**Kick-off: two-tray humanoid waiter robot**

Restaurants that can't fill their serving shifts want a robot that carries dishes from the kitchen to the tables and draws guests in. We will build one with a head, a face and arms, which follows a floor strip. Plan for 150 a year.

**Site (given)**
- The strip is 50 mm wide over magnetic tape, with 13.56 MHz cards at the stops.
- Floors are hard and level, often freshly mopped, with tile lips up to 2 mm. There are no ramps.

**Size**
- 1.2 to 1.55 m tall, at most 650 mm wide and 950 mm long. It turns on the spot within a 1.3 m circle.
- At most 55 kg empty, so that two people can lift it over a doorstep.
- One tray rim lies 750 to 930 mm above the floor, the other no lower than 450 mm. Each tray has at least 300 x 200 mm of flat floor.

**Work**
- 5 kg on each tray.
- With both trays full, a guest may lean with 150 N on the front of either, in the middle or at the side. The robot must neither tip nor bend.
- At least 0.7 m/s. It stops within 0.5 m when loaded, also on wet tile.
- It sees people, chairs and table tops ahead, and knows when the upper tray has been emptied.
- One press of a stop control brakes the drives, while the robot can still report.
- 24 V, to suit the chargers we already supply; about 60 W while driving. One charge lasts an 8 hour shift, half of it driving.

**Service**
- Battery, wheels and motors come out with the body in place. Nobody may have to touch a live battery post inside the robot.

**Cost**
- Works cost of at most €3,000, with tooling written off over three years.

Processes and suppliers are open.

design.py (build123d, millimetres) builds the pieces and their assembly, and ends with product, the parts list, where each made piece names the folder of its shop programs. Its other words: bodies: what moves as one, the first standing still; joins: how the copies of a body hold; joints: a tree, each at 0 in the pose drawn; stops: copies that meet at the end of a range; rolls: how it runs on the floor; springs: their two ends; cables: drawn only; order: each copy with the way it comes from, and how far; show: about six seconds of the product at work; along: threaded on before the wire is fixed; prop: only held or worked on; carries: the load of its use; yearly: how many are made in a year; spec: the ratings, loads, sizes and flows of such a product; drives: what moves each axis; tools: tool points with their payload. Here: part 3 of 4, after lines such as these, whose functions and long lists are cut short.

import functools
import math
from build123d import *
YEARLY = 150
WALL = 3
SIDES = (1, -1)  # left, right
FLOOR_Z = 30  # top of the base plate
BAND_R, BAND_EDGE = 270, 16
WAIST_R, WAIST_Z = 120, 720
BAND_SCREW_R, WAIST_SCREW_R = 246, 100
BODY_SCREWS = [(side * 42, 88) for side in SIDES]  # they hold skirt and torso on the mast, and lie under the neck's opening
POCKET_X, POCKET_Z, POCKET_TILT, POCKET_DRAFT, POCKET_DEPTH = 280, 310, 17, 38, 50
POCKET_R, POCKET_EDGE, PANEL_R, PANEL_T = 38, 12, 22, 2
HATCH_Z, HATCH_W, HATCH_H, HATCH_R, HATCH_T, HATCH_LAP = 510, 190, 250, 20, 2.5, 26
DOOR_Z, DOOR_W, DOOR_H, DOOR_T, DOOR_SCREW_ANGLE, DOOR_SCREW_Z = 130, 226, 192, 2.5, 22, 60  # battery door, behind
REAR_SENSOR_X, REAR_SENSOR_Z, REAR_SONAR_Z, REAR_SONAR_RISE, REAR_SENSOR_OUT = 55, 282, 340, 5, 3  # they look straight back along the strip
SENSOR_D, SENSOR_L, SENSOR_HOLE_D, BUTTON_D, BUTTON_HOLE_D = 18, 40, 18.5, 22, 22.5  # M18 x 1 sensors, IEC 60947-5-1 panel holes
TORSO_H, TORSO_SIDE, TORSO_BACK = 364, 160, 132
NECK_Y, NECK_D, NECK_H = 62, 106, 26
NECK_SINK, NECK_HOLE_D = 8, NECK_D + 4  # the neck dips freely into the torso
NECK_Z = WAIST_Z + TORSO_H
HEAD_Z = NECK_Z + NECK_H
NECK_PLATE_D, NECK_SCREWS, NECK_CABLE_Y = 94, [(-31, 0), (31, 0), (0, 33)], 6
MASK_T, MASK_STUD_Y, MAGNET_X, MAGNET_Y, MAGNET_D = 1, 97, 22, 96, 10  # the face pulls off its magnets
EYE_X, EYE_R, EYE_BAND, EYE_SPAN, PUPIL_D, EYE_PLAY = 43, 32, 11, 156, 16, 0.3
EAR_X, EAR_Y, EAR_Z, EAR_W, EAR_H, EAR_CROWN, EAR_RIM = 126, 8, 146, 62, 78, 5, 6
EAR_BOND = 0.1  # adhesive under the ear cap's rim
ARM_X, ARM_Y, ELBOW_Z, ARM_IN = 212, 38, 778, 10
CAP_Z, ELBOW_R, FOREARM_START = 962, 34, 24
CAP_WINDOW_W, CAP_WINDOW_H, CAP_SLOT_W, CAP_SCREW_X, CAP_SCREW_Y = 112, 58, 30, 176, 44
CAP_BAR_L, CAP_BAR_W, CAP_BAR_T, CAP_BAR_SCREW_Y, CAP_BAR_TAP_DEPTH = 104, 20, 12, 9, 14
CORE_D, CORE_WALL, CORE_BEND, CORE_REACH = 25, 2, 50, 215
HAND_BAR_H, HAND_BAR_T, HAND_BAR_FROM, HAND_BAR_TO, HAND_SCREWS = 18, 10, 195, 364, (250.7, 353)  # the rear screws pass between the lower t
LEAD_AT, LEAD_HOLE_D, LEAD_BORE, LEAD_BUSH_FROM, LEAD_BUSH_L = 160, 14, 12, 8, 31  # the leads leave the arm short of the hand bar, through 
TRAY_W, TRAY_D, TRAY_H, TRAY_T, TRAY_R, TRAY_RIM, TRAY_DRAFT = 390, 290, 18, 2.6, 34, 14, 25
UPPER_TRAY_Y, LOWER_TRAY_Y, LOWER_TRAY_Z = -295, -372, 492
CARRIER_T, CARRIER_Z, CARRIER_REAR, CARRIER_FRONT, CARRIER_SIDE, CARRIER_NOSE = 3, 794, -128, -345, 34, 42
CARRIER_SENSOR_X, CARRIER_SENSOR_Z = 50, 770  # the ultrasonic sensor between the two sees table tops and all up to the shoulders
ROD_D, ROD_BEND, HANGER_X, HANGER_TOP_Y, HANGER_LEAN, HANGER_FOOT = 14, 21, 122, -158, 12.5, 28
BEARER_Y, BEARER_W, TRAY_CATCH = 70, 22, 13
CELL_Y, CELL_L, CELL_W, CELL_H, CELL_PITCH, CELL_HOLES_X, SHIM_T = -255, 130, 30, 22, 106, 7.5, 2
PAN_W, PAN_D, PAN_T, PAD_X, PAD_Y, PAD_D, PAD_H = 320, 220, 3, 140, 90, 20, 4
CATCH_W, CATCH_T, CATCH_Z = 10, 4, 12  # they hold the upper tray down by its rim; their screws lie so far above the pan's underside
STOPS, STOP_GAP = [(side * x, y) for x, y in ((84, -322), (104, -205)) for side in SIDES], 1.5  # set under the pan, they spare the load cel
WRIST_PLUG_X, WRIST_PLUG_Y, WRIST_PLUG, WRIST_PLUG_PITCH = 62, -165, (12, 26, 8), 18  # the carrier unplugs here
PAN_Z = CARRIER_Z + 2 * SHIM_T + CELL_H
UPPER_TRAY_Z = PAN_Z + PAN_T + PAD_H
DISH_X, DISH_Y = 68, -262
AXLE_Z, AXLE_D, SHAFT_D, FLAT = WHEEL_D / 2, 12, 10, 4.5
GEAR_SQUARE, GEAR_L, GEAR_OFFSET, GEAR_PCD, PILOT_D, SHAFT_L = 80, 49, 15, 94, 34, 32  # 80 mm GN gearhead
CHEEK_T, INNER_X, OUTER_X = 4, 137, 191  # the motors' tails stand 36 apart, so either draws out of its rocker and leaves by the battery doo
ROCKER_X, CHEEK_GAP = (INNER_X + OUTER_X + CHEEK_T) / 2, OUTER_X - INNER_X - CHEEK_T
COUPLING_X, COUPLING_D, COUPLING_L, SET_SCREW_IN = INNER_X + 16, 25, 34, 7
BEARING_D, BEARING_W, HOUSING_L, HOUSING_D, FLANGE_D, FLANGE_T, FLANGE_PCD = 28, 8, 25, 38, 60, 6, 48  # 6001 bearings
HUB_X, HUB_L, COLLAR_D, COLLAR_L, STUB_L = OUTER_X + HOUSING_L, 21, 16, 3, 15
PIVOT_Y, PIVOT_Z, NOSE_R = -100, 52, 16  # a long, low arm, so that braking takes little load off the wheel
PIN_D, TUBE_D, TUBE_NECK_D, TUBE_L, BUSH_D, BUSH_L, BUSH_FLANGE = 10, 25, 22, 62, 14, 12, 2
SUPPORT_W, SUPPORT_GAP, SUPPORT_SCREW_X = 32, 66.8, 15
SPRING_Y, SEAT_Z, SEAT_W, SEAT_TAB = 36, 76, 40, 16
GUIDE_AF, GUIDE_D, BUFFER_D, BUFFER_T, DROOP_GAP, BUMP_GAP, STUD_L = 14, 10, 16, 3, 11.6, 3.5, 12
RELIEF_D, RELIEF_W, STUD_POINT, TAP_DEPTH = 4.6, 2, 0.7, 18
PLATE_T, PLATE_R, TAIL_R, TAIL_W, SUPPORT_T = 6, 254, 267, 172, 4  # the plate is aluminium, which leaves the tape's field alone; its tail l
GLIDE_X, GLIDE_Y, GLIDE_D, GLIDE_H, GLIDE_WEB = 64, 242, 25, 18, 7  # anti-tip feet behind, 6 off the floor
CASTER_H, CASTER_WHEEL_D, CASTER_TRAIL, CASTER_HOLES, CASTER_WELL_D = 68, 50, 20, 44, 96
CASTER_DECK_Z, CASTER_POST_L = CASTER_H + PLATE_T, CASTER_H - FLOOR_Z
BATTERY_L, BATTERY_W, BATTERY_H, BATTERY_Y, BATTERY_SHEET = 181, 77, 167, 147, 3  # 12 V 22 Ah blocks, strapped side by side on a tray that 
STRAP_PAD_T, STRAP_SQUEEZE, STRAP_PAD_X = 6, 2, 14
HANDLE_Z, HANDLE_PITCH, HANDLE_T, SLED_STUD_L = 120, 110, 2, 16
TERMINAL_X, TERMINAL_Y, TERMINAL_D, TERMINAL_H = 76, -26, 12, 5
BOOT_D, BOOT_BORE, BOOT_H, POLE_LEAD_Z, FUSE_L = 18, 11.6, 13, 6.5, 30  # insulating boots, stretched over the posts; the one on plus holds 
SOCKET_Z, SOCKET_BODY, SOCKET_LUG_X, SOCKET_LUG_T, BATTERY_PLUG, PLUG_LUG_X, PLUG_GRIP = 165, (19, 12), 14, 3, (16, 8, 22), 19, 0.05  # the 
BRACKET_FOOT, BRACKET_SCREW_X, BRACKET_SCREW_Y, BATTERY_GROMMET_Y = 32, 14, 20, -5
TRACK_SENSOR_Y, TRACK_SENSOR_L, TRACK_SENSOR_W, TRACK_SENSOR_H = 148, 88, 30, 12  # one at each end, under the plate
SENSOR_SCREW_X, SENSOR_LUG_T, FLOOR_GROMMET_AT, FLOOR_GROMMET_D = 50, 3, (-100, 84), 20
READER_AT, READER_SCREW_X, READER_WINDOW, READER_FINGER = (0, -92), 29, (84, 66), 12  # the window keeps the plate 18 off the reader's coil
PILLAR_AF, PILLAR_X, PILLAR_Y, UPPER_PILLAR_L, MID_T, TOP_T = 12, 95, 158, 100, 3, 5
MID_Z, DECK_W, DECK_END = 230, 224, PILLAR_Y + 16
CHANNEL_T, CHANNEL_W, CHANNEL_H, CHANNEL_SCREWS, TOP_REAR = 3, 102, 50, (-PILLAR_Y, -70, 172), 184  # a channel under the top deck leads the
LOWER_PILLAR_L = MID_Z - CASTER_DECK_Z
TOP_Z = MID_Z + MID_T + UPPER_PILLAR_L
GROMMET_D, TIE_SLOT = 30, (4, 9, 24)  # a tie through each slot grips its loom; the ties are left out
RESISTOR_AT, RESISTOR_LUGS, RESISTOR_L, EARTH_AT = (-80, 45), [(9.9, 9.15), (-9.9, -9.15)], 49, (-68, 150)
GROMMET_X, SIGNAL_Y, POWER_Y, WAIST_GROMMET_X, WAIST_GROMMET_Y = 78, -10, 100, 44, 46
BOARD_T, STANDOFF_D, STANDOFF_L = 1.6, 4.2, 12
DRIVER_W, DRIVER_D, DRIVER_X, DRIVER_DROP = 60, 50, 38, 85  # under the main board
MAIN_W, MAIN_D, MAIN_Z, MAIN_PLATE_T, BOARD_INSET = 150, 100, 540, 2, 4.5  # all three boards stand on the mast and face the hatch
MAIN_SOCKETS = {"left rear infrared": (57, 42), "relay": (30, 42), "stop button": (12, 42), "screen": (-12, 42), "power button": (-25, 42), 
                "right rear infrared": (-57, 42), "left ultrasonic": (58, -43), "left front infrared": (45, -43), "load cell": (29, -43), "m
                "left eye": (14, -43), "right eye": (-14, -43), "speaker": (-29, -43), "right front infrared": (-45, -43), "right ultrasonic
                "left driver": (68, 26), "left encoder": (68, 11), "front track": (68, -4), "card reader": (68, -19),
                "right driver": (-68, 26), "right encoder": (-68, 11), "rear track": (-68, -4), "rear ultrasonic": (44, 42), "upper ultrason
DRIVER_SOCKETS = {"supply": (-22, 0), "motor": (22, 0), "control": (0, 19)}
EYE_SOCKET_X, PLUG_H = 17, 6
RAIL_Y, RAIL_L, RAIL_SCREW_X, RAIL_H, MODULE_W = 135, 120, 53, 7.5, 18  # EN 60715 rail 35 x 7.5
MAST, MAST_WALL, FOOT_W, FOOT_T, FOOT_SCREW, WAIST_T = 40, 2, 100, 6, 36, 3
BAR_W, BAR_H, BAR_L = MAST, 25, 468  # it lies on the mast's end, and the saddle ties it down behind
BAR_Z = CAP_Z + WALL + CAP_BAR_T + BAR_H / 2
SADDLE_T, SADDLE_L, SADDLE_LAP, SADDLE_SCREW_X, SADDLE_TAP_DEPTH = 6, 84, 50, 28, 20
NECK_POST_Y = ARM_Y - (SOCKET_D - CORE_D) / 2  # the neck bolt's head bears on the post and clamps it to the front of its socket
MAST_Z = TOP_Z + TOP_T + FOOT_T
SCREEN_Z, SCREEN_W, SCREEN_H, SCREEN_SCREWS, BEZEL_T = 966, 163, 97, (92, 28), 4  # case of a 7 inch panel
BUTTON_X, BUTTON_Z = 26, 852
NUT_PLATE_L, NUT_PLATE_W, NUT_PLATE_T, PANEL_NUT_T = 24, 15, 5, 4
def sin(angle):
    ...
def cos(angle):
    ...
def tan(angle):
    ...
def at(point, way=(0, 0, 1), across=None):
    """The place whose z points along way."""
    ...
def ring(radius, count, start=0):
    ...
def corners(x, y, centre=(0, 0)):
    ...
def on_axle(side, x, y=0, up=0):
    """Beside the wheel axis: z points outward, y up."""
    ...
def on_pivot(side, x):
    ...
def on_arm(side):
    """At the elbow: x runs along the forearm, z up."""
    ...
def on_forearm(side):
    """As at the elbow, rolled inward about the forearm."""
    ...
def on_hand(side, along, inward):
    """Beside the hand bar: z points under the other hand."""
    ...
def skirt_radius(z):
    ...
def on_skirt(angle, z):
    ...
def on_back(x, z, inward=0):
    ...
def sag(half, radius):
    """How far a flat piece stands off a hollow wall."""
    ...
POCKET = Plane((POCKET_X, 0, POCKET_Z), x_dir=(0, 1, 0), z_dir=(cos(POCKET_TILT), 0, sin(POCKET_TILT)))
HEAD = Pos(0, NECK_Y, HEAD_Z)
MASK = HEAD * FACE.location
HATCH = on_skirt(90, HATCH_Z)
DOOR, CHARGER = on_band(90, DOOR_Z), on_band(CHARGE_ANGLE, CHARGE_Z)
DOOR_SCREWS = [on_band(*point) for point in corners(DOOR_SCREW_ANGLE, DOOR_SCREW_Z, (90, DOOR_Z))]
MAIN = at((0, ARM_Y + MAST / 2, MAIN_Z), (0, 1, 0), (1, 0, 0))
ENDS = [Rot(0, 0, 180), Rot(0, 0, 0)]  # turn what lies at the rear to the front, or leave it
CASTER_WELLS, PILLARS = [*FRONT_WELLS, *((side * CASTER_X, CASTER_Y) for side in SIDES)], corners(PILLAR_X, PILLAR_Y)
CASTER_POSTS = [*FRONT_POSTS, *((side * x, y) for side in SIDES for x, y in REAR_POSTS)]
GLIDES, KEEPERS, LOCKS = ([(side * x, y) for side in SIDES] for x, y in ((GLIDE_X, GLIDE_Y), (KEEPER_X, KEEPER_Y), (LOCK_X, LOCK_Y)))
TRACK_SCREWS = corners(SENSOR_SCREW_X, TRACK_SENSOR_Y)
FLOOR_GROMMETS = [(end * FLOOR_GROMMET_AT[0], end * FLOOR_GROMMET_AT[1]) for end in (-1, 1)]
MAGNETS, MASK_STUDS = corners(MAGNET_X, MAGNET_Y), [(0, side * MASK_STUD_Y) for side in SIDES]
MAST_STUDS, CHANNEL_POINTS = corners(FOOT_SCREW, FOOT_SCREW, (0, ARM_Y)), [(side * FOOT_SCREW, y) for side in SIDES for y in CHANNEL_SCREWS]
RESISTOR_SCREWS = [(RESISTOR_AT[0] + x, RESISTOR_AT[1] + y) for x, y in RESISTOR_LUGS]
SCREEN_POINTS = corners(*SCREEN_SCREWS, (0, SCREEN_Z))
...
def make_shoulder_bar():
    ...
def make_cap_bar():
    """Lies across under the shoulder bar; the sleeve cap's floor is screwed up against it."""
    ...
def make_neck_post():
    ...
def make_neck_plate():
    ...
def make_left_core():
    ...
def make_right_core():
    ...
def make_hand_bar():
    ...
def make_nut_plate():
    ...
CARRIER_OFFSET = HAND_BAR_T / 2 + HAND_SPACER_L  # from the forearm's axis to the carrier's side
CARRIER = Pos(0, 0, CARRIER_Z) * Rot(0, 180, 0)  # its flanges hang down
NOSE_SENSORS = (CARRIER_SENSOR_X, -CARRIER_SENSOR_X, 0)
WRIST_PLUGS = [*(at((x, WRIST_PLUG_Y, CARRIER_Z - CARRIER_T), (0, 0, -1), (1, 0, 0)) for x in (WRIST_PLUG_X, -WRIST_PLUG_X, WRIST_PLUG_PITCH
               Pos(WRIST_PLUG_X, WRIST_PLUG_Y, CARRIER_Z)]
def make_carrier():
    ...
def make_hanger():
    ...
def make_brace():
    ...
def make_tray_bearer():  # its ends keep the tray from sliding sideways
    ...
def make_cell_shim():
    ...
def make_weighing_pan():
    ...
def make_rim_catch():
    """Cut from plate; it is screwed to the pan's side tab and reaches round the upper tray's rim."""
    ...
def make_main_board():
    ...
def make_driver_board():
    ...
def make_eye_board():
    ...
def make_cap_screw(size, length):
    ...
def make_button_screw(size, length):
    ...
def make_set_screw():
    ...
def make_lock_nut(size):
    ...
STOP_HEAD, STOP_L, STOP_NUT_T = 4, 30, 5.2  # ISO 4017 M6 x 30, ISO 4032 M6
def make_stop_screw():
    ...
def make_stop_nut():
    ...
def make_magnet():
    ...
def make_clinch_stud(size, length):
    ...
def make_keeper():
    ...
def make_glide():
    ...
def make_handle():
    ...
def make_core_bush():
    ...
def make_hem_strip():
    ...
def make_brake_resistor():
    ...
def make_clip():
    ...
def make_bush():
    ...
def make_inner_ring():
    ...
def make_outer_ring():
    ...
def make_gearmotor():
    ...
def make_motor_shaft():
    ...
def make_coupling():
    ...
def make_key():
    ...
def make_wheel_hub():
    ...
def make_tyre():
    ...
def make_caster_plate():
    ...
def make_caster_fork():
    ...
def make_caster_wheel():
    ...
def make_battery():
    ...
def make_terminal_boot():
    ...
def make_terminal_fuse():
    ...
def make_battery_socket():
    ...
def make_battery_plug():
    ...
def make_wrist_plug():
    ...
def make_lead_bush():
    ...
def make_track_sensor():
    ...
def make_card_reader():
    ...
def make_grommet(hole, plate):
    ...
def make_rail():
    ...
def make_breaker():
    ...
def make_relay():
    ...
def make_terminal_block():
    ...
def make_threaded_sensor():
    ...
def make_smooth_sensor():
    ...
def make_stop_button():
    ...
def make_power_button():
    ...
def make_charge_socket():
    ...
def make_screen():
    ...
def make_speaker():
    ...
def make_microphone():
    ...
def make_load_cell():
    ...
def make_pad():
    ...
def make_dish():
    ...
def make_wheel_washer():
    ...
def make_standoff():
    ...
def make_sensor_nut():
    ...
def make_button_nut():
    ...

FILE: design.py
# ---------------------------------------------------------------- the robot
DOWNWARD, BACKWARD, FORWARD = (0, 0, -1), (0, 1, 0), (0, -1, 0)
CASTERS = [Pos(x, y, CASTER_H) for x, y in CASTER_WELLS]
PINS = [on_pivot(side, ROCKER_X + SUPPORT_GAP / 2 + SUPPORT_T) for side in SIDES]
CASTER_STUDS = [place * Pos(x, y) for place in CASTERS for x, y in corners(CASTER_HOLES / 2, CASTER_HOLES / 2)]
BEARINGS = [on_axle(side, x) for side in SIDES for x in (OUTER_X, HUB_X - BEARING_W)]
POLES = [at((side * (BATTERY_W / 2 - TERMINAL_Y), BATTERY_Y + way * TERMINAL_X, BATTERY_Z + BATTERY_H), across=(-side, 0, 0) if way > 0 else FORWARD)
         for side in SIDES for way in (-side, side)]  # minus, the link's two ends, plus
STRAP_PADS = [at((0, 0, BATTERY_Z + BATTERY_H), across=BACKWARD), *(at((0, way * BATTERY_L / 2, HANDLE_Z), (0, way, 0), (0, 0, 1)) for way in (-1, 1))]
NOSE_Y = CARRIER_FRONT - 2 * CARRIER_T
CELL_ENDS = (CELL_Y + CELL_PITCH / 2, CELL_Y - CELL_PITCH / 2)
MOUNTED = Pos(0, 0, -WALL - PANEL_NUT_T - sag(14, BAND_R))
UNDER_Z = FLOOR_Z - PLATE_T
EYE_BOARD_Z = MASK_T - STANDOFF_L - BOARD_T
DECK_Z = TOP_Z + TOP_T
WAIST_PLATE_Z = WAIST_Z - WALL - WAIST_T
DRIVERS = [MAIN * Pos(side * DRIVER_X, DRIVER_DROP, STANDOFF_L) * Rot(0, 0, 90 - 90 * side) for side in SIDES]
BOARD_POSTS = [MAIN * Pos(x, y) for x, y in DRIVER_POSTS + MAIN_HOLES]
BREAKER_X, RELAY_X, BLOCK_X = MODULE_W, 0, -1.5 * MODULE_W

if __name__ == "__main__":
    rear_deck, support, inner_cheek, outer_cheek, seat = make_rear_deck(), make_pivot_support(), make_inner_cheek(), make_outer_cheek(), make_spring_seat()
    tube, bush, pin, clip, housing = make_pivot_tube(), make_bush(), make_pivot_pin(), make_clip(), make_bearing_housing()
    gearmotor, shaft, coupling, set_screw, axle = make_gearmotor(), make_motor_shaft(), make_coupling(), make_set_screw(), make_axle()
    inner_ring, outer_ring, spacer, key = make_inner_ring(), make_outer_ring(), make_bearing_spacer(), make_key()
    hub, tyre, washer = make_wheel_hub(), make_tyre(), make_wheel_washer()
    post, guide, buffer, spring = make_spring_post(), make_guide_bolt(), make_buffer(), make_spring()
    caster_plate, fork, caster_wheel, caster_post = make_caster_plate(), make_caster_fork(), make_caster_wheel(), make_caster_post()
    smooth_barrel, track_sensor, battery, lower_pillar, upper_pillar = make_smooth_sensor(), make_track_sensor(), make_battery(), make_lower_pillar(), make_upper_pillar()
    standoff, driver, nut_plate, terminal_boot, strap_pad, cap_bar = make_standoff(), make_driver_board(), make_nut_plate(), make_terminal_boot(), make_strap_pad(), make_cap_bar()
    panel, barrel, sensor_nut, button_nut = make_side_panel(), make_threaded_sensor(), make_sensor_nut(), make_button_nut()
    cap, upper_arm, elbow, forearm, hand_bar, hand_spacer = make_sleeve_cap(), make_upper_arm(), make_elbow(), make_forearm(), make_hand_bar(), make_hand_spacer()
    ear, lens, eye_board, hanger, shim, pad, tray, dish = make_ear(), make_eye_lens(), make_eye_board(), make_hanger(), make_cell_shim(), make_pad(), make_tray(), make_dish()

    assembly = Compound(children=[
        Pos(0, 0, UNDER_Z) * make_base_plate(),  # Base plate-1
        *[Pos(x, y, FLOOR_Z) * caster_post for x, y in CASTER_POSTS],  # Caster post
        *[at((x, y, UNDER_Z), DOWNWARD) * make_button_screw(6, 20) for x, y in CASTER_POSTS],  # Post screw
        Pos(0, 0, CASTER_H) * make_caster_deck(),  # Caster deck-1
        *[place * rear_deck for place in (Pos(0, 0, CASTER_H), Pos(0, 0, CASTER_DECK_Z) * Rot(0, 180, 0))],  # Rear deck
        *[Pos(x, y, CASTER_DECK_Z) * make_button_screw(6, 20) for x, y in CASTER_POSTS],  # Post screw
        *[place * caster_plate for place in CASTERS],  # Caster plate
        *[place * fork for place in CASTERS],  # Caster fork
        *[place * at((0, CASTER_TRAIL, CASTER_WHEEL_D / 2 - CASTER_H), (1, 0, 0)) * caster_wheel for place in CASTERS],  # Caster wheel
        *[place * Pos(0, 0, PLATE_T) * make_button_screw(6, 16) for place in CASTER_STUDS],  # Caster screw
        *[place * at((0, 0, -2), DOWNWARD) * make_lock_nut(6) for place in CASTER_STUDS],  # Caster nut
        *[Pos(x, y, UNDER_Z) * make_glide() for x, y in GLIDES],  # Anti-tip foot
        *[at((x, y, UNDER_Z - GLIDE_WEB), DOWNWARD) * make_button_screw(5, 12) for x, y in GLIDES],  # Glide screw
        *[end * Pos(0, TRACK_SENSOR_Y, UNDER_Z) * track_sensor for end in ENDS],  # Track sensor
        *[at((x, y, UNDER_Z - SENSOR_LUG_T), DOWNWARD) * make_button_screw(4, 8) for x, y in TRACK_SCREWS],  # Sensor screw
        *[Pos(x, y, FLOOR_Z) * make_grommet(FLOOR_GROMMET_D, PLATE_T) for x, y in FLOOR_GROMMETS],  # Floor grommet
        Pos(*READER_AT, FLOOR_Z) * make_card_reader(),  # Card reader-1
        *[Pos(READER_AT[0] + side * READER_SCREW_X, READER_AT[1], FLOOR_Z + 3) * make_button_screw(4, 8) for side in SIDES],  # Reader screw
        *[Pos(side * ROCKER_X, PIVOT_Y, FLOOR_Z) * support for side in SIDES],  # Pivot support
        *[Pos(x, y, FLOOR_Z + SUPPORT_T) * make_button_screw(6, 20) for x, y in SUPPORT_POINTS],  # Support screw
        *[at((x, y, UNDER_Z), DOWNWARD) * make_lock_nut(6) for x, y in SUPPORT_POINTS],  # Support nut
        *[place * pin for place in PINS],  # Pivot pin
        *[place * Pos(0, 0, -PIN_GRIP - CLIP_T - 0.025) * Rot(0, 0, -90) * clip for place in PINS],  # Pin clip
        *[on_axle(1, x) * inner_cheek for x in (INNER_X, -INNER_X - CHEEK_T)],  # Inner cheek
        *[on_axle(1, x) * outer_cheek for x in (OUTER_X, -OUTER_X - CHEEK_T)],  # Outer cheek
        *[Pos(x, y, SEAT_Z) * seat for x, y in GUIDES],  # Spring seat
        *[on_pivot(side, ROCKER_X) * tube for side in SIDES],  # Pivot tube
        *[at((side * (ROCKER_X + end * TUBE_L / 2), PIVOT_Y, PIVOT_Z), (side * end, 0, 0)) * bush for side in SIDES for end in (-1, 1)],  # Pivot bush
        *[on_axle(side, INNER_X) * gearmotor for side in SIDES],  # Gearmotor
        *[on_axle(side, INNER_X) * shaft for side in SIDES],  # Gearmotor shaft
        *[on_axle(side, INNER_X) * at((x, y, -GEAR_L), DOWNWARD) * make_cap_screw(5, 55) for side in SIDES for x, y in GEAR_SCREWS],  # Motor screw
        *[on_axle(side, COUPLING_X) * coupling for side in SIDES],  # Coupling
        *[on_axle(side, COUPLING_X) * at((0, FLAT + 6, z), BACKWARD) * set_screw for side in SIDES for z in (SET_SCREW_IN, COUPLING_L - SET_SCREW_IN)],  # Set screw
        *[on_axle(side, OUTER_X) * housing for side in SIDES],  # Bearing housing
        *[on_axle(side, OUTER_X) * Pos(x, y, CHEEK_T + FLANGE_T) * make_cap_screw(4, 10) for side in SIDES for x, y in FLANGE_SCREWS],  # Housing screw
        *[place * outer_ring for place in BEARINGS],  # Bearing outer ring
        *[place * inner_ring for place in BEARINGS],  # Bearing inner ring
        *[on_axle(side, OUTER_X + BEARING_W) * spacer for side in SIDES],  # Bearing spacer
        *[on_axle(side, OUTER_X) * axle for side in SIDES],  # Axle
        *[on_axle(side, OUTER_X) * key for side in SIDES],  # Key
        *[on_axle(side, HUB_X) * hub for side in SIDES],  # Wheel hub
        *[on_axle(side, HUB_X) * tyre for side in SIDES],  # Tyre
        *[on_axle(side, HUB_X + HUB_L) * washer for side in SIDES],  # Wheel washer
        *[on_axle(side, HUB_X + HUB_L + 1.2) * make_button_screw(5, 12) for side in SIDES],  # Wheel screw
        *[Pos(x, y, FLOOR_Z) * post for x, y in GUIDES],  # Spring post
        *[Pos(x, y, FLOOR_Z + POST_L) * guide for x, y in GUIDES],  # Guide bolt
        *[Pos(x, y, FLOOR_Z + POST_L + z) * buffer for z in (0, GUIDE_SHANK - BUFFER_T) for x, y in GUIDES],  # Buffer

        *[Pos(x, y, SEAT_Z + CHEEK_T) * spring for x, y in GUIDES],  # Spring
        Pos(0, 0, FLOOR_Z) * make_battery_tray(),  # Battery tray-1
        *[Pos(side * BATTERY_W / 2, BATTERY_Y, BATTERY_Z) * Rot(0, 0, side * 90) * battery for side in SIDES],  # Battery
        *[place * terminal_boot for place in POLES[:3]],  # Terminal boot
        POLES[3] * make_terminal_fuse(),  # Fuse-1
        Pos(0, 0, BATTERY_Z) * make_battery_strap(),  # Battery strap-1
        *[Pos(side * STRAP_PAD_X, BATTERY_Y) * place * strap_pad for side in SIDES for place in STRAP_PADS],  # Strap pad
        *[Pos(x, y, FLOOR_Z) * make_clinch_stud(5, SLED_STUD_L) for x, y in STRAP_STUDS],  # Strap stud
        *[place * Pos(0, 0, -BATTERY_SHEET) * make_clinch_stud(5, SLED_STUD_L) for place in PLUG_STUDS + HANDLE_STUDS],  # Strap stud
        *[Pos(x, y, BATTERY_Z + BATTERY_SHEET) * make_lock_nut(5) for x, y in STRAP_STUDS],  # Strap nut
        *[place * Pos(0, 0, t) * make_lock_nut(5) for studs, t in ((PLUG_STUDS, SOCKET_LUG_T), (HANDLE_STUDS, HANDLE_T)) for place in studs],  # Strap nut
        PLUG * make_battery_plug(),  # Battery plug-1
        HANDLE * make_handle(),  # Handle-1
        *[Pos(x, y, FLOOR_Z) * make_keeper() for x, y in KEEPERS],  # Keeper
        *[Pos(x, y, BATTERY_Z) * make_button_screw(5, 12) for x, y in LOCKS],  # Lock screw
        *[Pos(x, y, CASTER_DECK_Z) * lower_pillar for x, y in PILLARS],  # Lower pillar
        *[at((x, y, UNDER_Z), DOWNWARD) * make_button_screw(6, 16) for x, y in GUIDES],  # Foot screw
        *[at((x, y, CASTER_H), DOWNWARD) * make_button_screw(6, 16) for x, y in PILLARS],  # Foot screw
        Pos(0, 0, MID_Z) * make_middle_deck(),  # Middle deck-1
        Pos(0, SOCKET_Y, MID_Z) * Rot(0, 180, 0) * make_socket_bracket(),  # Socket bracket-1
        *[Pos(x, y, MID_Z + MID_T) * make_button_screw(5, 16) for x, y in BRACKET_SCREWS],  # Bracket screw
        *[at((x, y, MID_Z - BATTERY_SHEET), DOWNWARD) * make_lock_nut(5) for x, y in BRACKET_SCREWS],  # Bracket nut
        SOCKET * make_battery_socket(),  # Battery socket-1
        *[place * Pos(0, 0, SOCKET_LUG_T) * make_button_screw(3, 6) for place in SOCKET_SCREWS],  # Socket screw
        *[Pos(x, y, MID_Z + MID_T) * make_button_screw(6, 16) for x, y in GUIDES],  # Guide screw
        *[Pos(x, y, MID_Z + MID_T) * upper_pillar for x, y in PILLARS],  # Upper pillar
        Pos(0, 0, TOP_Z) * make_top_deck(),  # Top deck-1
        Pos(0, 0, TOP_Z) * Rot(0, 180, 0) * make_deck_channel(),  # Deck channel-1
        *[Pos(x, y, DECK_Z) * make_button_screw(6, 16) for x, y in CHANNEL_POINTS],  # Channel screw
        *[at((x, y, TOP_Z - CHANNEL_T), DOWNWARD) * make_lock_nut(6) for x, y in CHANNEL_POINTS],  # Channel nut
        *[Pos(x, y, DECK_Z) * make_button_screw(6, 16) for x, y in PILLARS],  # Deck screw
        *[Pos(x, y, MID_Z + MID_T) * make_grommet(GROMMET_D, MID_T) for x, y in MID_GROMMETS],  # Grommet
        *[Pos(x, y, DECK_Z) * make_grommet(GROMMET_D, TOP_T) for x, y in DECK_GROMMETS],  # Long grommet
        *[Pos(x, y, WAIST_Z - WALL) * make_grommet(GROMMET_D, WAIST_T) for x, y in WAIST_GROMMETS],  # Grommet
        *[place * standoff for place in BOARD_POSTS],  # Standoff
        *[MASK * at((x, y, MASK_T), DOWNWARD) * standoff for x, y in EYE_POSTS],  # Standoff
        *[place * driver for place in DRIVERS],  # Driver board
        MAIN * Pos(0, 0, STANDOFF_L) * make_main_board(),  # Main board-1
        *[MASK * Rot(0, 0, 90 - 90 * side) * Pos(EYE_X, 0, EYE_BOARD_Z) * eye_board for side in SIDES],  # Eye board
        *[place * Pos(0, 0, STANDOFF_L + BOARD_T) * make_button_screw(3, 6) for place in BOARD_POSTS],  # Board screw
        *[MASK * at((x, y, EYE_BOARD_Z), DOWNWARD) * make_button_screw(3, 6) for x, y in EYE_POSTS],  # Board screw
        Pos(0, RAIL_Y, DECK_Z) * make_rail(),  # Rail-1
        *[Pos(side * RAIL_SCREW_X, RAIL_Y, DECK_Z + 1) * make_button_screw(4, 6) for side in SIDES],  # Rail screw
        Pos(*EARTH_AT, DECK_Z) * make_button_screw(4, 6),  # Earth screw-1
        Pos(*RESISTOR_AT, DECK_Z) * make_brake_resistor(),  # Brake resistor-1
        *[Pos(x, y, DECK_Z + 2) * make_button_screw(3, 8) for x, y in RESISTOR_SCREWS],  # Resistor screw
        Pos(BREAKER_X, RAIL_Y, DECK_Z) * make_breaker(),  # Breaker-1
        Pos(RELAY_X, RAIL_Y, DECK_Z) * make_relay(),  # Motor relay-1
        Pos(BLOCK_X, RAIL_Y, DECK_Z) * make_terminal_block(),  # Terminal block-1
        Pos(0, ARM_Y, DECK_Z) * make_mast_foot(),  # Mast foot-1
        Pos(0, ARM_Y, MAST_Z) * make_mast(),  # Mast-1
        Pos(0, 0, WAIST_PLATE_Z) * make_waist_plate(),  # Waist plate-1
        MAIN * make_board_plate(),  # Board plate-1
        at((0, ARM_Y + MAST / 2, BAR_Z), BACKWARD, (-1, 0, 0)) * make_saddle(),  # Saddle-1
        *[at((x, y, TOP_Z - CHANNEL_T), DOWNWARD) * make_cap_screw(8, 25) for x, y in MAST_STUDS],  # Mast bolt
        *[Pos(x, y, MAST_Z) * make_lock_nut(8) for x, y in MAST_STUDS],  # Mast nut
        make_band(),  # Band-1
        make_hem_strip(),  # Hem strip-1
        *[Rot(0, 0, angle) * Pos(BAND_SCREW_R, 0, FLOOR_Z + WALL) * Rot(0, 0, 90) * nut_plate for angle in BAND_ANGLES],  # Nut plate
        *[Rot(0, 0, angle) * at((BAND_SCREW_R, 0, UNDER_Z), DOWNWARD) * make_button_screw(5, 16) for angle in BAND_ANGLES],  # Band screw
        CHARGER * make_charge_socket(),  # Charge socket-1
        *[CHARGER * MOUNTED * button_nut],  # Panel nut
        make_skirt(),  # Skirt-1
        POCKET * Pos(0, 0, -PANEL_T) * panel,  # Side panel-1
        at((-POCKET_X, 0, POCKET_Z), (cos(POCKET_TILT), 0, -sin(POCKET_TILT)), BACKWARD) * panel,  # Side panel-2
        *[place * smooth_barrel for place in (*LOW_SENSORS, REAR_SONAR)],  # Ultrasonic sensor
        *[place * smooth_barrel for place in REAR_SENSORS],  # Rear infrared sensor
        HATCH * make_hatch(),  # Hatch-1
        *[on_skirt(angle, z) * Pos(0, 0, -WALL - NUT_PLATE_T - sag(NUT_PLATE_W / 2, skirt_radius(z))) * nut_plate for angle, z in HATCH_SCREWS],  # Nut plate
        *[on_skirt(angle, z) * Pos(0, 0, HATCH_T) * make_button_screw(5, 12) for angle, z in HATCH_SCREWS],  # Hatch screw
        Pos(0, 0, WAIST_Z) * make_torso(),  # Torso-1
        *[Rot(0, 0, angle) * Pos(WAIST_SCREW_R, 0, WAIST_Z + WALL) * Rot(0, 0, 90) * nut_plate for angle in WAIST_ANGLES],  # Nut plate
        *[Rot(0, 0, angle) * at((WAIST_SCREW_R, 0, WAIST_Z - WALL), DOWNWARD) * make_button_screw(5, 12) for angle in WAIST_ANGLES],  # Waist screw
        *[Pos(x, y, WAIST_Z + WALL) * make_button_screw(5, 12) for x, y in BODY_SCREWS],  # Body screw
        on_back(0, SCREEN_Z) * make_screen(),  # Touch screen-1
        *[on_back(x, z, WALL + NUT_PLATE_T) * nut_plate for x, z in SCREEN_POINTS],  # Nut plate
        *[on_back(x, z, -BEZEL_T) * make_button_screw(5, 12) for x, z in SCREEN_POINTS],  # Screen screw
        on_back(BUTTON_X, BUTTON_Z) * make_stop_button(),  # Stop button-1
        on_back(-BUTTON_X, BUTTON_Z) * make_power_button(),  # Power button-1
        *[on_back(side * BUTTON_X, BUTTON_Z, WALL + PANEL_NUT_T) * button_nut for side in SIDES],  # Panel nut
        Pos(0, ARM_Y, BAR_Z) * make_shoulder_bar(),  # Shoulder bar-1
        *[at((side * SADDLE_SCREW_X, ARM_Y + BAR_W / 2 + SADDLE_T, BAR_Z), BACKWARD) * make_cap_screw(8, 20) for side in SIDES],  # Saddle screw
        at((0, NECK_POST_Y + CORE_D / 2, BAR_Z), BACKWARD) * make_cap_screw(6, 35),  # Neck bolt-1
        *[Pos(side * CAP_SCREW_X, ARM_Y, CAP_Z + WALL) * cap_bar for side in SIDES],  # Cap bar
        *[at((x, y, CAP_Z + WALL), DOWNWARD) * make_button_screw(5, 20) for x, y in corners(CAP_SCREW_X, CAP_BAR_SCREW_Y, (0, ARM_Y))],  # Cap bar screw
        on_arm(1) * make_left_core(),  # Left arm core-1
        on_arm(-1) * make_right_core(),  # Right arm core-1
        *[on_forearm(side) * Rot(90, 0, 0) * Pos(0, 0, -HAND_BAR_T / 2) * hand_bar for side in SIDES],  # Hand bar
        *[at((side * ARM_X, ARM_Y + BAR_W / 2, BAR_Z), BACKWARD) * make_cap_screw(6, 50) for side in SIDES],  # Shoulder bolt
        *[at((side * ARM_X, ARM_Y - BAR_W / 2, BAR_Z), FORWARD) * make_lock_nut(6) for side in SIDES],  # Shoulder nut
        *[on_arm(side) * Pos(0, 0, CORE_H) * make_core_bush() for side in SIDES],  # Core bush
        *[Pos(side * TORSO_SIDE, ARM_Y, CAP_Z) * Rot(0, 0, 90 - 90 * side) * cap for side in SIDES],  # Sleeve cap
        *[at((side * CAP_SCREW_X, ARM_Y + CAP_SCREW_Y, CAP_Z), DOWNWARD) * make_button_screw(5, 12) for side in SIDES],  # Sleeve screw
        *[on_arm(side) * upper_arm for side in SIDES],  # Upper arm
        *[on_arm(side) * elbow for side in SIDES],  # Elbow
        *[on_forearm(side) * Rot(90 - 90 * side, 0, 0) * forearm for side in SIDES],  # Forearm
        *[on_hand(side, LEAD_AT, LEAD_BUSH_FROM) * make_lead_bush() for side in SIDES],  # Lead bush
        Pos(0, NECK_Y, NECK_Z - NECK_SINK) * make_neck(),  # Neck-1
        Pos(0, NECK_POST_Y, BAR_Z - BAR_H / 2) * make_neck_post(),  # Neck post-1
        HEAD * Pos(0, 0, -CHEEK_T) * make_neck_plate(),  # Neck plate-1
        HEAD * make_head(),  # Head-1
        *[HEAD * Pos(x, y, WALL) * Rot(0, 0, 90 * (y == 0)) * nut_plate for x, y in NECK_SCREWS],  # Nut plate
        *[HEAD * at((x, y, -CHEEK_T), DOWNWARD) * make_button_screw(5, 12) for x, y in NECK_SCREWS],  # Neck screw
        DOOR * make_battery_door(),  # Battery door-1
        *[place * Pos(0, 0, -WALL - NUT_PLATE_T - sag(NUT_PLATE_W / 2, BAND_R)) * nut_plate for place in DOOR_SCREWS],  # Nut plate
        *[place * Pos(0, 0, DOOR_T) * make_button_screw(5, 12) for place in DOOR_SCREWS],  # Door screw
        *[MASK * Pos(x, y, -WALL) * make_magnet() for x, y in MAGNETS],  # Magnet
        MASK * make_mask(),  # Mask-1
        *[MASK * at((x, y, MASK_T), DOWNWARD) * make_clinch_stud(3, 8) for x, y in MASK_STUDS],  # Mask stud
        MASK * Pos(0, 0, MASK_T) * make_visor(),  # Face-1
        *[MASK * Rot(0, 0, 90 - 90 * side) * Pos(EYE_X, 0, MASK_T) * lens for side in SIDES],  # Eye lens
        *[HEAD * place * Pos(0, 0, EAR_BOND) * ear for place in EARS],  # Ear cap
        HEAD * at((WALL - EAR_X, EAR_Y, EAR_Z), (1, 0, 0)) * make_speaker(),  # Speaker-1
        HEAD * at((EAR_X - WALL, EAR_Y, EAR_Z), (-1, 0, 0)) * make_microphone(),  # Microphone-1
        CARRIER * make_carrier(),  # Carrier-1
        *[place * make_wrist_plug() for place in WRIST_PLUGS],  # Wrist plug
        *[on_hand(side, along, HAND_BAR_T / 2) * hand_spacer for side in SIDES for along in HAND_SCREWS],  # Hand spacer
        *[on_hand(side, along, CARRIER_OFFSET + CARRIER_T) * make_cap_screw(6, 45) for side in SIDES for along in HAND_SCREWS],  # Hand screw
        *[Pos(x, 0, 0) * hanger for x in (HANGER_X, 0, -HANGER_X)],  # Hanger
        make_brace(),  # Brace-1
        *[Pos(0, LOWER_TRAY_Y + side * BEARER_Y, BEARER_Z) * make_tray_bearer() for side in (-1, 1)],  # Tray bearer
        *[at((x, NOSE_Y, CARRIER_SENSOR_Z), FORWARD) * barrel for x in NOSE_SENSORS[:2]],  # Front infrared sensor
        at((0, NOSE_Y, CARRIER_SENSOR_Z), FORWARD) * barrel,  # Upper ultrasonic sensor-1
        *[at((x, NOSE_Y + CARRIER_T, CARRIER_SENSOR_Z), BACKWARD, (1, 0, 0)) * sensor_nut for x in NOSE_SENSORS],  # Sensor nut
        *[Pos(0, y, z) * shim for y, z in zip(CELL_ENDS, (CARRIER_Z, PAN_Z - SHIM_T))],  # Cell shim
        Pos(0, CELL_Y, CARRIER_Z + SHIM_T) * make_load_cell(),  # Load cell-1
        *[at((side * CELL_HOLES_X, CELL_ENDS[0], CARRIER_Z - CARRIER_T), DOWNWARD) * make_button_screw(6, 16) for side in SIDES],  # Cell screw
        *[Pos(side * CELL_HOLES_X, CELL_ENDS[1], PAN_Z + PAN_T) * make_button_screw(6, 16) for side in SIDES],  # Cell screw
        *[Pos(x, y, PAN_Z - STOP_GAP - STOP_HEAD) * make_stop_screw() for x, y in STOPS],  # Stop screw
        *[Pos(x, y, z) * make_stop_nut() for z in (CARRIER_Z, CARRIER_Z - CARRIER_T - STOP_NUT_T) for x, y in STOPS],  # Stop nut
        Pos(0, UPPER_TRAY_Y, PAN_Z) * make_weighing_pan(),  # Weighing pan-1
        *[Pos(0, UPPER_TRAY_Y, PAN_Z) * Rot(0, 0, 90 - 90 * side) * make_rim_catch() for side in SIDES],  # Rim catch
        *[at((side * (TRAY_W / 2 - TRAY_RIM + PAN_T + CATCH_T), UPPER_TRAY_Y, PAN_Z + CATCH_Z), (side, 0, 0)) * make_button_screw(4, 8) for side in SIDES],  # Catch screw
        *[at((x, y, PAN_Z + PAN_T), DOWNWARD) * pad for x, y in corners(PAD_X, PAD_Y, (0, UPPER_TRAY_Y))],  # Tray pad
        *[at((x, y, BEARER_Z + PAN_T), DOWNWARD) * pad for x, y in corners(PAD_X, BEARER_Y, (0, LOWER_TRAY_Y))],  # Tray pad
        Pos(0, UPPER_TRAY_Y, UPPER_TRAY_Z) * tray,  # Tray-1
        Pos(0, LOWER_TRAY_Y, LOWER_TRAY_Z) * tray,  # Tray-2
        *[Pos(side * DISH_X, DISH_Y, UPPER_TRAY_Z + TRAY_T) * dish for side in SIDES],  # Dish
    ])


# ---------------------------------------------------------------- the product
MAGENTA, WHITE, BLACK, ZINC = "#c81e8c paint", "white paint", "black paint", "zinc steel"
STEEL, STRONG_STEEL, TURNING_STEEL, SHEET_ALLOY = "mild steel S235", "structural steel S355", "free-cutting steel 11SMnPb30", "aluminium 5052-H32"
GEARMOTOR = "DC gear motor 24 V 25 W with 20:1 spur gearhead 80 x 80 and Hall encoder, 150 rpm"
WHEEL, CASTER = "drive wheel 120 x 25, rubber on aluminium, keyed bore 12", "swivel caster 50 mm, polyurethane, ball race, 40 kg"


def copies(name, first=1, last=None):
    return [f"{name}-{n}" for n in range(first, (last or first) + 1)]


def made(material, finish, *names, **more):
    return {name: {"folder": name.lower().replace(" ", "_"), "material": material, "finish": finish, **more} for name in names}


def standard(size, *names, **more):
    return {name: {"bought": size, **more} for name in names}


def unit(name, finish, material, grams, *threads):
    return {"bought": name, "finish": finish, "material": material, "grams": grams, **({"threads": list(threads)} if threads else {})}


def thread(male, d, pitch, start, end):
    return {"male": male, "d": d, "pitch": pitch, "from": list(start), "to": list(end)}


def m6(male, start, end):
    return thread(male, 6, 1, (0, 0, start), (0, 0, end))


def put(names, way=(0, 0, 1), travel=30):
    return {"put": [names] if isinstance(names, str) else names, "from": list(way), "travel": travel}


def group(name, first, *steps):
    return {"group": name, "steps": [{"put": [first]}, *steps]}


def way_of(place, local=(0, 0, 1)):
    return tuple((place * Pos(local)).position - place.position)


def through_hole(name, *moves):
    return {"put": [name], "path": [list(move) for move in moves]}


def drive_unit(n, side):
    """The steps that build one rocker with its motor, axle and wheel."""
    out, inward, a, b = (side, 0, 0), (-side, 0, 0), 2 * n - 1, 2 * n
    return [
        group(f"rocker weldment {n}", f"Inner cheek-{n}", put([f"Pivot tube-{n}", f"Spring seat-{n}"], out), put(f"Outer cheek-{n}", out)),
        group(f"bearing unit {n}", f"Bearing housing-{n}", put([f"Bearing outer ring-{a}", f"Bearing inner ring-{a}"], inward), put(f"Bearing spacer-{n}", out, 40),
              put([f"Bearing outer ring-{b}", f"Bearing inner ring-{b}"], out), put(f"Axle-{n}", inward, 70), put(f"Coupling-{n}", inward), put(f"Set screw-{b}")),
        group(f"drive unit {n}", f"@rocker weldment {n}", put(f"Pivot bush-{a}", inward), put(f"Pivot bush-{b}", out), put(f"@bearing unit {n}", out, 70),
              put(copies("Housing screw", 4 * n - 3, 4 * n), out), put([f"Gearmotor-{n}", f"Gearmotor shaft-{n}"], inward, 50),
              put(copies("Motor screw", 4 * n - 3, 4 * n), inward, 80), put(f"Set screw-{a}", travel=60), put(f"Key-{n}"),
              put([f"Wheel hub-{n}", f"Tyre-{n}"], out, 60), put(f"Wheel washer-{n}", out), put(f"Wheel screw-{n}", out))]


def caster_unit(name, deck, pillars, casters):
    """One deck with its pillars and casters, each given by its first and last number."""
    studs = 4 * casters[0] - 3, 4 * casters[1]
    return group(name, deck, put(copies("Lower pillar", *pillars)), put(copies("Foot screw", *(k + 2 for k in pillars)), DOWNWARD), put(copies("Caster screw", *studs)),
                 *(put([f"Caster plate-{k}", f"Caster fork-{k}", f"Caster wheel-{k}"], DOWNWARD, 70) for k in range(casters[0], casters[1] + 1)), put(copies("Caster nut", *studs), DOWNWARD, 80))


def arm_unit(n, side, core):
    ahead, inward = way_of(on_arm(side), (1, 0, 0)), way_of(on_hand(side, 0, 0))
    return [group(f"arm weldment {n}", core, put(f"Hand bar-{n}", ahead)),
            group(f"arm {n}", f"@arm weldment {n}", put(f"Elbow-{n}", way_of(on_arm(side), (-1, 0, 0)), 60), put(f"Forearm-{n}", ahead, 380), put(f"Upper arm-{n}", travel=230), put(f"Core bush-{n}"),
                  put([f"Lead bush-{n}", *copies("Hand spacer", 2 * n - 1, 2 * n)], inward, 40))]


def rocker_body(n):
    return [*(f"{name}-{n}" for name in ("Inner cheek", "Outer cheek", "Spring seat", "Pivot tube", "Gearmotor", "Bearing housing")),
            *copies("Pivot bush", 2 * n - 1, 2 * n), *copies("Bearing outer ring", 2 * n - 1, 2 * n),
            *(copy for name in ("Motor screw", "Housing screw") for copy in copies(name, 4 * n - 3, 4 * n))]


def wheel_body(n):
    return [*(f"{name}-{n}" for name in ("Gearmotor shaft", "Coupling", "Axle", "Bearing spacer", "Key", "Wheel hub", "Tyre", "Wheel washer", "Wheel screw")),
            *copies("Set screw", 2 * n - 1, 2 * n), *copies("Bearing inner ring", 2 * n - 1, 2 * n)]


def joined(kind, host, guests):
    return [[guest, host, kind] for guest in guests]


NAMED_SIDES = [(1, 1, "left"), (2, -1, "right")]
NAMED_CASTERS = list(zip(range(1, 7), CASTER_WELLS, (f"{place} {name}" for place in ("front", "nose", "rear") for _, _, name in NAMED_SIDES)))
BARREL_THREAD = thread(True, SENSOR_D, 1, (0, 0, 0), (0, 0, -34))
FACE_OUT = way_of(MASK)
FACE_IN = way_of(MASK, DOWNWARD)

RED, BLACK_WIRE, GREY = "red PVC", "black PVC", "grey PVC"


def lead(diameter, finish, *points):
    """A cable that runs straight from point to point, with bends of four diameters' radius."""
    points = [Vector(point) for point in points]
    ways = [(b - a).normalized() for a, b in zip(points, points[1:])]
    marks = [(points[0], ways[0])]
    for corner, before, after in zip(points[1:], ways, ways[1:]):
        back = 4 * diameter * tan(before.get_angle(after) / 2)
        marks += [(corner - before * back, before), (corner + after * back, after)]
    marks.append((points[-1], ways[-1]))
    return {"d": diameter, "finish": finish, "through": [["chassis", [round(v, 2) for v in point], [round(v, 3) for v in way]] for point, way in marks]}


def from_motor(name, point, cable):
    """The cable, begun with a slack loop that leaves the motor forward."""
    return {**cable, "through": [[f"{name} rocker", list(point), list(FORWARD)], *cable["through"]]}


def local(place, *point):
    return (place * Pos(*point)).position


def plug(name, out, beside=0):
    """Into a socket of the main board from so far behind it; beside is the x at which the lead passes the board, at the socket's height."""
    u, v = MAIN_SOCKETS[name]
    return [local(MAIN, x, v, STANDOFF_L + BOARD_T + z) for x, z in [*[(beside, out)] * bool(beside), (u, out), (u, PLUG_H)]]


def from_below(name, out):
    """Up behind the main board from over the top deck, and into its socket."""
    (x, y, _), *_ = points = plug(name, out)
    return [(x, y, DECK_Z + 108), *points]


def driver_plug(n, name, out):
    """Into a socket of a driver board from so far behind it."""
    return [local(DRIVERS[n - 1], *DRIVER_SOCKETS[name], BOARD_T + z) for z in (out, PLUG_H)]


def deck_way(side, y, seat, start, end):
    """Upright through the decks' grommets, in one of four seats."""
    u, v = ring(7.5, 4, 45)[seat]
    return [(side * (GROMMET_X + u), y + v, z) for z in (start, end)]


def riser(name, out, side, seat, top):
    """From the main board up through a grommet of the waist plate, in one of six seats."""
    u, v = [*ring(7.5, 5, 90), (0, 0)][seat]
    (x, y, _), *_ = points = plug(name, out)
    return [*reversed(points), (x, y, MAIN_Z + 75), *((side * (WAIST_GROMMET_X + u), WAIST_GROMMET_Y + v, z) for z in (670, top))]


def through_arm(side, lift):
    """Over the shoulder bar, down the arm's core and out through the lead bush; lift parts two leads."""
    arm, aside = on_arm(side), side * 5
    mouth, over = local(arm, lift, aside, CORE_H + 22), BAR_Z + BAR_H / 2 + 3.5
    bend = [local(arm, CORE_BEND - reach * cos(angle), aside, CORE_BEND - reach * sin(angle))
            for reach in [(CORE_BEND - lift) / cos(11.25)] for angle in (11.25, 33.75, 56.25, 78.75)]
    return [(side * 90, lift, 920), (side * 90, lift, over), (side * 120, mouth.Y, over), (side * (TORSO_SIDE + 12), mouth.Y, over), mouth, *bend,
            *(local(on_forearm(side), LEAD_AT, -side * inward, lift) for inward in (-5, 60))]


def wrist(n, end):
    """Into the rear end (1) or the front end (-1) of a wrist plug."""
    x, y, z = local(WRIST_PLUGS[n - 1], 0, 0, WRIST_PLUG[2] / 2)
    return [(x, y + end * (WRIST_PLUG[1] / 2 + way), z) for way in (38 if end > 0 else 14, 0)]


def pole(n, x, y=0, z=0):
    return local(POLES[n], x, y, POLE_LEAD_Z + z)


def to_battery_plug(side):
    return [local(PLUG, 0, side * way, SOCKET_LUG_T + 6) for way in (40, BATTERY_PLUG[1] / 2)]


def from_battery_socket(x, z):
    """Forward out of the socket, up through the middle deck and to its height z."""
    u, v, w = local(SOCKET, x, 0, 10)
    return [(u, v, w), *((u, BATTERY_GROMMET_Y + x, height) for height in (w, z))]


def from_track_sensor(end):
    """Under the base plate to its grommet, and up."""
    z = UNDER_Z - TRACK_SENSOR_H / 2
    return [*(local(end, -36, TRACK_SENSOR_Y - TRACK_SENSOR_W / 2 - way, z) for way in (0, 14)), *(local(end, *FLOOR_GROMMET_AT, height) for height in (z - 4, 140))]


def through_neck(side, x, y):
    """Behind the shoulder bar and up the neck, to the height of the ears."""
    return [(side * 40, NECK_Y + 22 + y, 930), (side * 40, NECK_Y + 22 + y, 1010), *((x, NECK_Y + NECK_CABLE_Y + y, z) for z in (1060, HEAD_Z + EAR_Z))]


def on_rail(x, y, z):
    return x, RAIL_Y + y, DECK_Z + z


def on_resistor(end):
    return [(RESISTOR_AT[0], RESISTOR_AT[1] + end * (RESISTOR_L / 2 + way), DECK_Z + 7) for way in (12, 0)]


def eye_plug(side):
    return [local(MASK, side * (EYE_X - EYE_SOCKET_X), 0, EYE_BOARD_Z - depth) for depth in (28, PLUG_H)]


MOTOR_X, MOTOR_Z, DRIVER_Z = INNER_X - GEAR_L - 48, AXLE_Z + GEAR_OFFSET, MAIN_Z - DRIVER_DROP
BLOCK_TOP, EAR_AT = 46, (NECK_Y + EAR_Y, HEAD_Z + EAR_Z)
CELL_LEAD = Vector(0, CELL_Y + CELL_L / 2, CARRIER_Z + SHIM_T + CELL_H / 2)

# Rails
#   24 V, 10 A: two 12 V 22 Ah batteries in series, fuse 15 A on the plus post, battery plug, breaker 10 A, terminal block; red and black wires of 2.5 mm2; minus is bonded at the earth screw.
#     Every post has a boot. Blocks, leads, fuse and plug slide out on their tray, which parts both poles in its first 7 mm: no spanner works on a post inside the robot.
#   24 V drive, 6.4 A at most: from the breaker through the motor relay and the terminal block to both driver boards; two cores of 1 mm2.
#     At rest the relay lays this rail on the brake resistor, so the motors brake through the bridges' diodes with no power: 4 A at most, under 0.4 m from the controller's top speed of 0.72 m/s.
#   24 V logic, 0.6 A: from the terminal block to the main board, through its fuse and a transistor that the processor holds on; it feeds the relay coil and the RS-485 sensors.
#     Below 23 V the robot goes home, and below 22 V the processor lets go, which cuts every load and spares the batteries.
#   5 V, 1.6 A: LM2596 on the main board, for screen, eyes, speaker, encoders and range sensors.   3.3 V, 0.15 A: AMS1117, for processor, radio and load cell.
#   Charger, 28.8 V 4 A: from the socket to the terminal block; its third core tells the main board, which then keeps the relay at rest.
# Loads and inputs, each on a keyed socket of its board; the plugs on the boards, ring lugs and terminal screws are left out
#   Motors, 1.5 A and 3.2 A at most: a DRV8871 on each driver board, two cores of 0.75 mm2; they brake through the bridge and have no holding brake, as the floors are level.
#   Encoders: timer inputs, four cores; at a first stall the robot backs off and takes a run-up at 0.3 m/s, if its sensors see the way clear.
#     A stall with the way not clear, a second stall, or a wheel that runs while the track sensors see no progress, drops the relay.
#   Track sensors and card reader: RS-485, four cores, with a TVS array at each socket.
#   Four ultrasonic sensors (two low and one high ahead, one behind), fired in turn, and four infrared ones, which cover their first 0.3 m: inputs, three cores.
#   Stop button: normally closed, in series with the relay coil, so it cuts and brakes both drives and leaves the logic on; two cores.
#   Power button: bridges the transistor through a silicon diode to start, and is read to stop, over a bleeder; four cores with its lamp.   Screen: serial port, four cores.
#   Load cell: HX711, four cores through the left arm; it and the carrier's three sensors unplug at the carrier.
#   Eye boards: three cores each.   Speaker: PAM8302, two cores.   Microphone: analogue input, three cores.
CABLES = [
    lead(3, BLACK_WIRE, pole(1, 0), pole(1, 16), pole(1, 34, 0, 4), pole(2, 34, 0, 4), pole(2, 16), pole(2, 0)),
    *(lead(3, colour, pole(k, 0), pole(k, FUSE_L + 13), pole(k, FUSE_L + 13, 0, SOCKET_Z - POLES[k].position.Z - POLE_LEAD_Z), *to_battery_plug(side))
      for colour, k, side in ((RED, 3, 1), (BLACK_WIRE, 0, -1))),
    lead(3, RED, *from_battery_socket(3.6, 254), *deck_way(-1, POWER_Y, 3, 254, DECK_Z + 56), on_rail(BLOCK_X, -68, 56), on_rail(BREAKER_X, -68, 22), on_rail(BREAKER_X, -40, 22)),
    lead(3, BLACK_WIRE, *from_battery_socket(-3.6, 262), *deck_way(-1, POWER_Y, 2, 262, DECK_Z + 70), on_rail(BLOCK_X - 12, -15, 70), on_rail(BLOCK_X - 12, -15, BLOCK_TOP)),
    lead(3, BLACK_WIRE, on_rail(BLOCK_X - 12, 30, 20), on_rail(BLOCK_X - 12, 48, 20), on_rail(EARTH_AT[0], 48, 20), (*EARTH_AT, DECK_Z + 20), (*EARTH_AT, DECK_Z + 2.2)),
    lead(2, RED, on_rail(RELAY_X, -38, 28), on_rail(RELAY_X, -70, 28), on_rail(-60, -70, 28), (-60, 4, DECK_Z + 28), *on_resistor(-1)),
    lead(2, BLACK_WIRE, on_rail(BLOCK_X - 12, -30, 22), on_rail(BLOCK_X - 12, -48, 22), *on_resistor(1)),
    lead(3, RED, on_rail(BREAKER_X, 40, 40), on_rail(BREAKER_X, 55, 40), on_rail(RELAY_X, 55, 16), on_rail(RELAY_X, 38, 16)),
    lead(3, RED, on_rail(BREAKER_X, 40, 46), on_rail(BREAKER_X, 62, 46), on_rail(BLOCK_X + 8, 62, 20), on_rail(BLOCK_X + 8, 30, 20)),
    lead(3, RED, on_rail(RELAY_X, 38, 28), on_rail(RELAY_X, 54, 28), on_rail(BLOCK_X, 54, 28), on_rail(BLOCK_X, 30, 28)),
    lead(5, BLACK_WIRE, *(local(CHARGER, *point) for point in ((0, 0, -26), (0, 0, -64), (260, 0, -62))), on_rail(BLOCK_X + 12, 60, 87), on_rail(BLOCK_X + 12, 15, 87), on_rail(BLOCK_X + 12, 15, BLOCK_TOP)),
    lead(4, BLACK_WIRE, on_rail(BLOCK_X, -15, BLOCK_TOP), on_rail(BLOCK_X, -15, 70), *from_below("supply", 30)),
    lead(3, GREY, on_rail(RELAY_X, -27, 40), on_rail(RELAY_X, -27, 87), *from_below("relay", 24)),
    *(cable for n, side, name in NAMED_SIDES for cable in (
        lead(5, BLACK_WIRE, *(on_rail(BLOCK_X - 6 + 6 * side, 15, z) for z in (BLOCK_TOP, DRIVER_Z - DECK_Z)), *driver_plug(n, "supply", 38)),
        from_motor(name, (side * MOTOR_X, -30, MOTOR_Z), lead(4, BLACK_WIRE, (side * (MOTOR_X + 14), -62, 140), *deck_way(side, SIGNAL_Y, 2, 195, 385), (side * 100, 102, DRIVER_Z), *driver_plug(n, "motor", 30))),
        from_motor(name, (side * (MOTOR_X - 13), -21, MOTOR_Z), lead(3, GREY, (side * MOTOR_X, -70, 140), *deck_way(side, SIGNAL_Y, 3, 185, 420), *plug(f"{name} encoder", 24, side * 96))),
        lead(3, GREY, *reversed(driver_plug(n, "control", 19)), *plug(f"{name} driver", 19)),
        lead(3, GREY, *(local(LOW_SENSORS[n - 1], 0, 0, -SENSOR_L - way) for way in (0, 40)), *plug(f"{name} ultrasonic", 22, side * 96)),
        lead(3, GREY, *(local(REAR_SENSORS[n - 1], 0, 0, -SENSOR_L - way) for way in (0, 26)), (side * REAR_SENSOR_X, 204, 400), *from_below(f"{name} rear infrared", 24)),
        lead(3, GREY, *riser(f"{name} front infrared", 24, side, 3, 760), *through_arm(side, -1.6), *wrist(n, 1)),
        lead(3, GREY, *reversed(wrist(n, -1)), *((side * CARRIER_SENSOR_X, NOSE_Y + SENSOR_L + y, CARRIER_SENSOR_Z) for y in (30, 0))))),
    lead(3, GREY, *(local(REAR_SONAR, 0, 0, -SENSOR_L - way) for way in (0, 16)), (44, 204, 400), *from_below("rear ultrasonic", 24)),
    lead(3, GREY, *riser("upper ultrasonic", 31, -1, 5, 790), *through_arm(-1, 1.6), *wrist(3, 1)),
    lead(3, GREY, *reversed(wrist(3, -1)), *((x, NOSE_Y + SENSOR_L + y, CARRIER_SENSOR_Z) for x, y in ((-28, 20), (0, 20), (0, 0)))),
    *(lead(4, GREY, *from_track_sensor(end), *deck_way(side, SIGNAL_Y, 0, 205, 440), *plug(f"{name} track", 24, side * 108)) for end, side, name in zip(ENDS, SIDES, ("front", "rear"))),
    lead(4, GREY, (*READER_AT, FLOOR_Z + 14), (*READER_AT, 130), *deck_way(1, SIGNAL_Y, 1, 165, 460), *plug("card reader", 24, 108)),
    lead(4, BLACK_WIRE, *riser("stop button", 38, 1, 0, 760), *((BUTTON_X, 70, z) for z in (800, BUTTON_Z)), (BUTTON_X, TORSO_BACK - 38, BUTTON_Z)),
    lead(4, BLACK_WIRE, *riser("power button", 38, -1, 0, 760), *((-BUTTON_X, 70, z) for z in (800, BUTTON_Z)), (-BUTTON_X, TORSO_BACK - 34, BUTTON_Z)),
    lead(4, GREY, *riser("screen", 38, -1, 4, 780), *((-55, TORSO_BACK - 15, z) for z in (870, SCREEN_Z - SCREEN_H / 2))),
    lead(3, GREY, *riser("load cell", 24, 1, 2, 790), *through_arm(1, 1.6), (100, -100, CARRIER_Z + 4), *wrist(4, 1)),
    lead(3, GREY, *reversed(wrist(4, -1)), (34, -192, CELL_LEAD.Z), CELL_LEAD + (30, 26, 0), CELL_LEAD + (0, 26, 0), CELL_LEAD),
    lead(3, GREY, *riser("microphone", 31, 1, 1, 870), *through_neck(1, 4, 3), (EAR_X - WALL - 6, *EAR_AT)),
    *(lead(1.5, colour, *(Vector(point) + (x, x, x) for point in (*riser("speaker", 24, -1, 1, 870), *through_neck(-1, -4, 3), (WALL + 18 - EAR_X, *EAR_AT))))
      for colour, x in ((RED, 0.7), (BLACK_WIRE, -0.7))),
    *(lead(4, GREY, *riser(f"{name} eye", 24, side, 3 + side, 870), *through_neck(side, side * 3, -4), *eye_plug(side)) for _, side, name in NAMED_SIDES),
]

product = {
    "name": "Two-tray humanoid waiter robot",
    "yearly": YEARLY,
    "pieces": {
        **made("PA6", MAGENTA, "Band", "Torso", "Sleeve cap", "Forearm"),
        **made("PA6", WHITE, "Skirt", "Head"),
        **made("ABS", WHITE, "Hatch", "Upper arm", "Elbow"),
        **made("PETG", WHITE, "Neck"),
        **made("ABS", MAGENTA, "Side panel", "Ear cap", "Battery door"),
        **made("acrylic", "#0c0c10 plastic", "Face"),
        **made("PETG", "#28f0a0 plastic", "Eye lens"),
        **made("PP", "#242428 plastic", "Tray"),
        **made(STEEL, BLACK, "Pivot support", "Inner cheek", "Outer cheek", "Spring seat", "Pivot tube",
               "Mast", "Mast foot", "Waist plate", "Board plate", "Neck post", "Neck plate", "Carrier", "Tray bearer"),
        **made(STRONG_STEEL, BLACK, "Saddle", "Left arm core", "Right arm core", "Hand bar", "Hanger", "Brace"),
        **made("steel DC01", BLACK, "Mask"),
        **made(STEEL, ZINC, "Nut plate"),
        **made(TURNING_STEEL, ZINC, "Pivot pin", "Bearing spacer"),
        **made("aluminium 6061-T6", "aluminium", "Lower pillar", threads=[m6(False, 0, TAP_DEPTH), m6(False, LOWER_PILLAR_L, LOWER_PILLAR_L - TAP_DEPTH)]),
        **made("aluminium 6061-T6", "aluminium", "Caster post"),
        **made(TURNING_STEEL, ZINC, "Upper pillar", threads=[m6(True, 0, -STUD_L), m6(False, UPPER_PILLAR_L, UPPER_PILLAR_L - TAP_DEPTH)]),
        **made(TURNING_STEEL, ZINC, "Spring post", threads=[m6(False, 0, POST_L)]),
        **made(TURNING_STEEL, ZINC, "Guide bolt", threads=[m6(True, 0, -STUD_L), m6(False, GUIDE_L, GUIDE_L - TAP_DEPTH)]),
        **made("steel C45", "blackened steel", "Axle"),
        **made("spring steel", "blackened steel", "Spring"),
        **made("aluminium 6061-T6", "aluminium", "Bearing housing", "Shoulder bar", "Cap bar"),
        **made("aluminium 6061-T6", "black anodised aluminium", "Hand spacer", "Rim catch"),
        **made(SHEET_ALLOY, BLACK, "Base plate"),
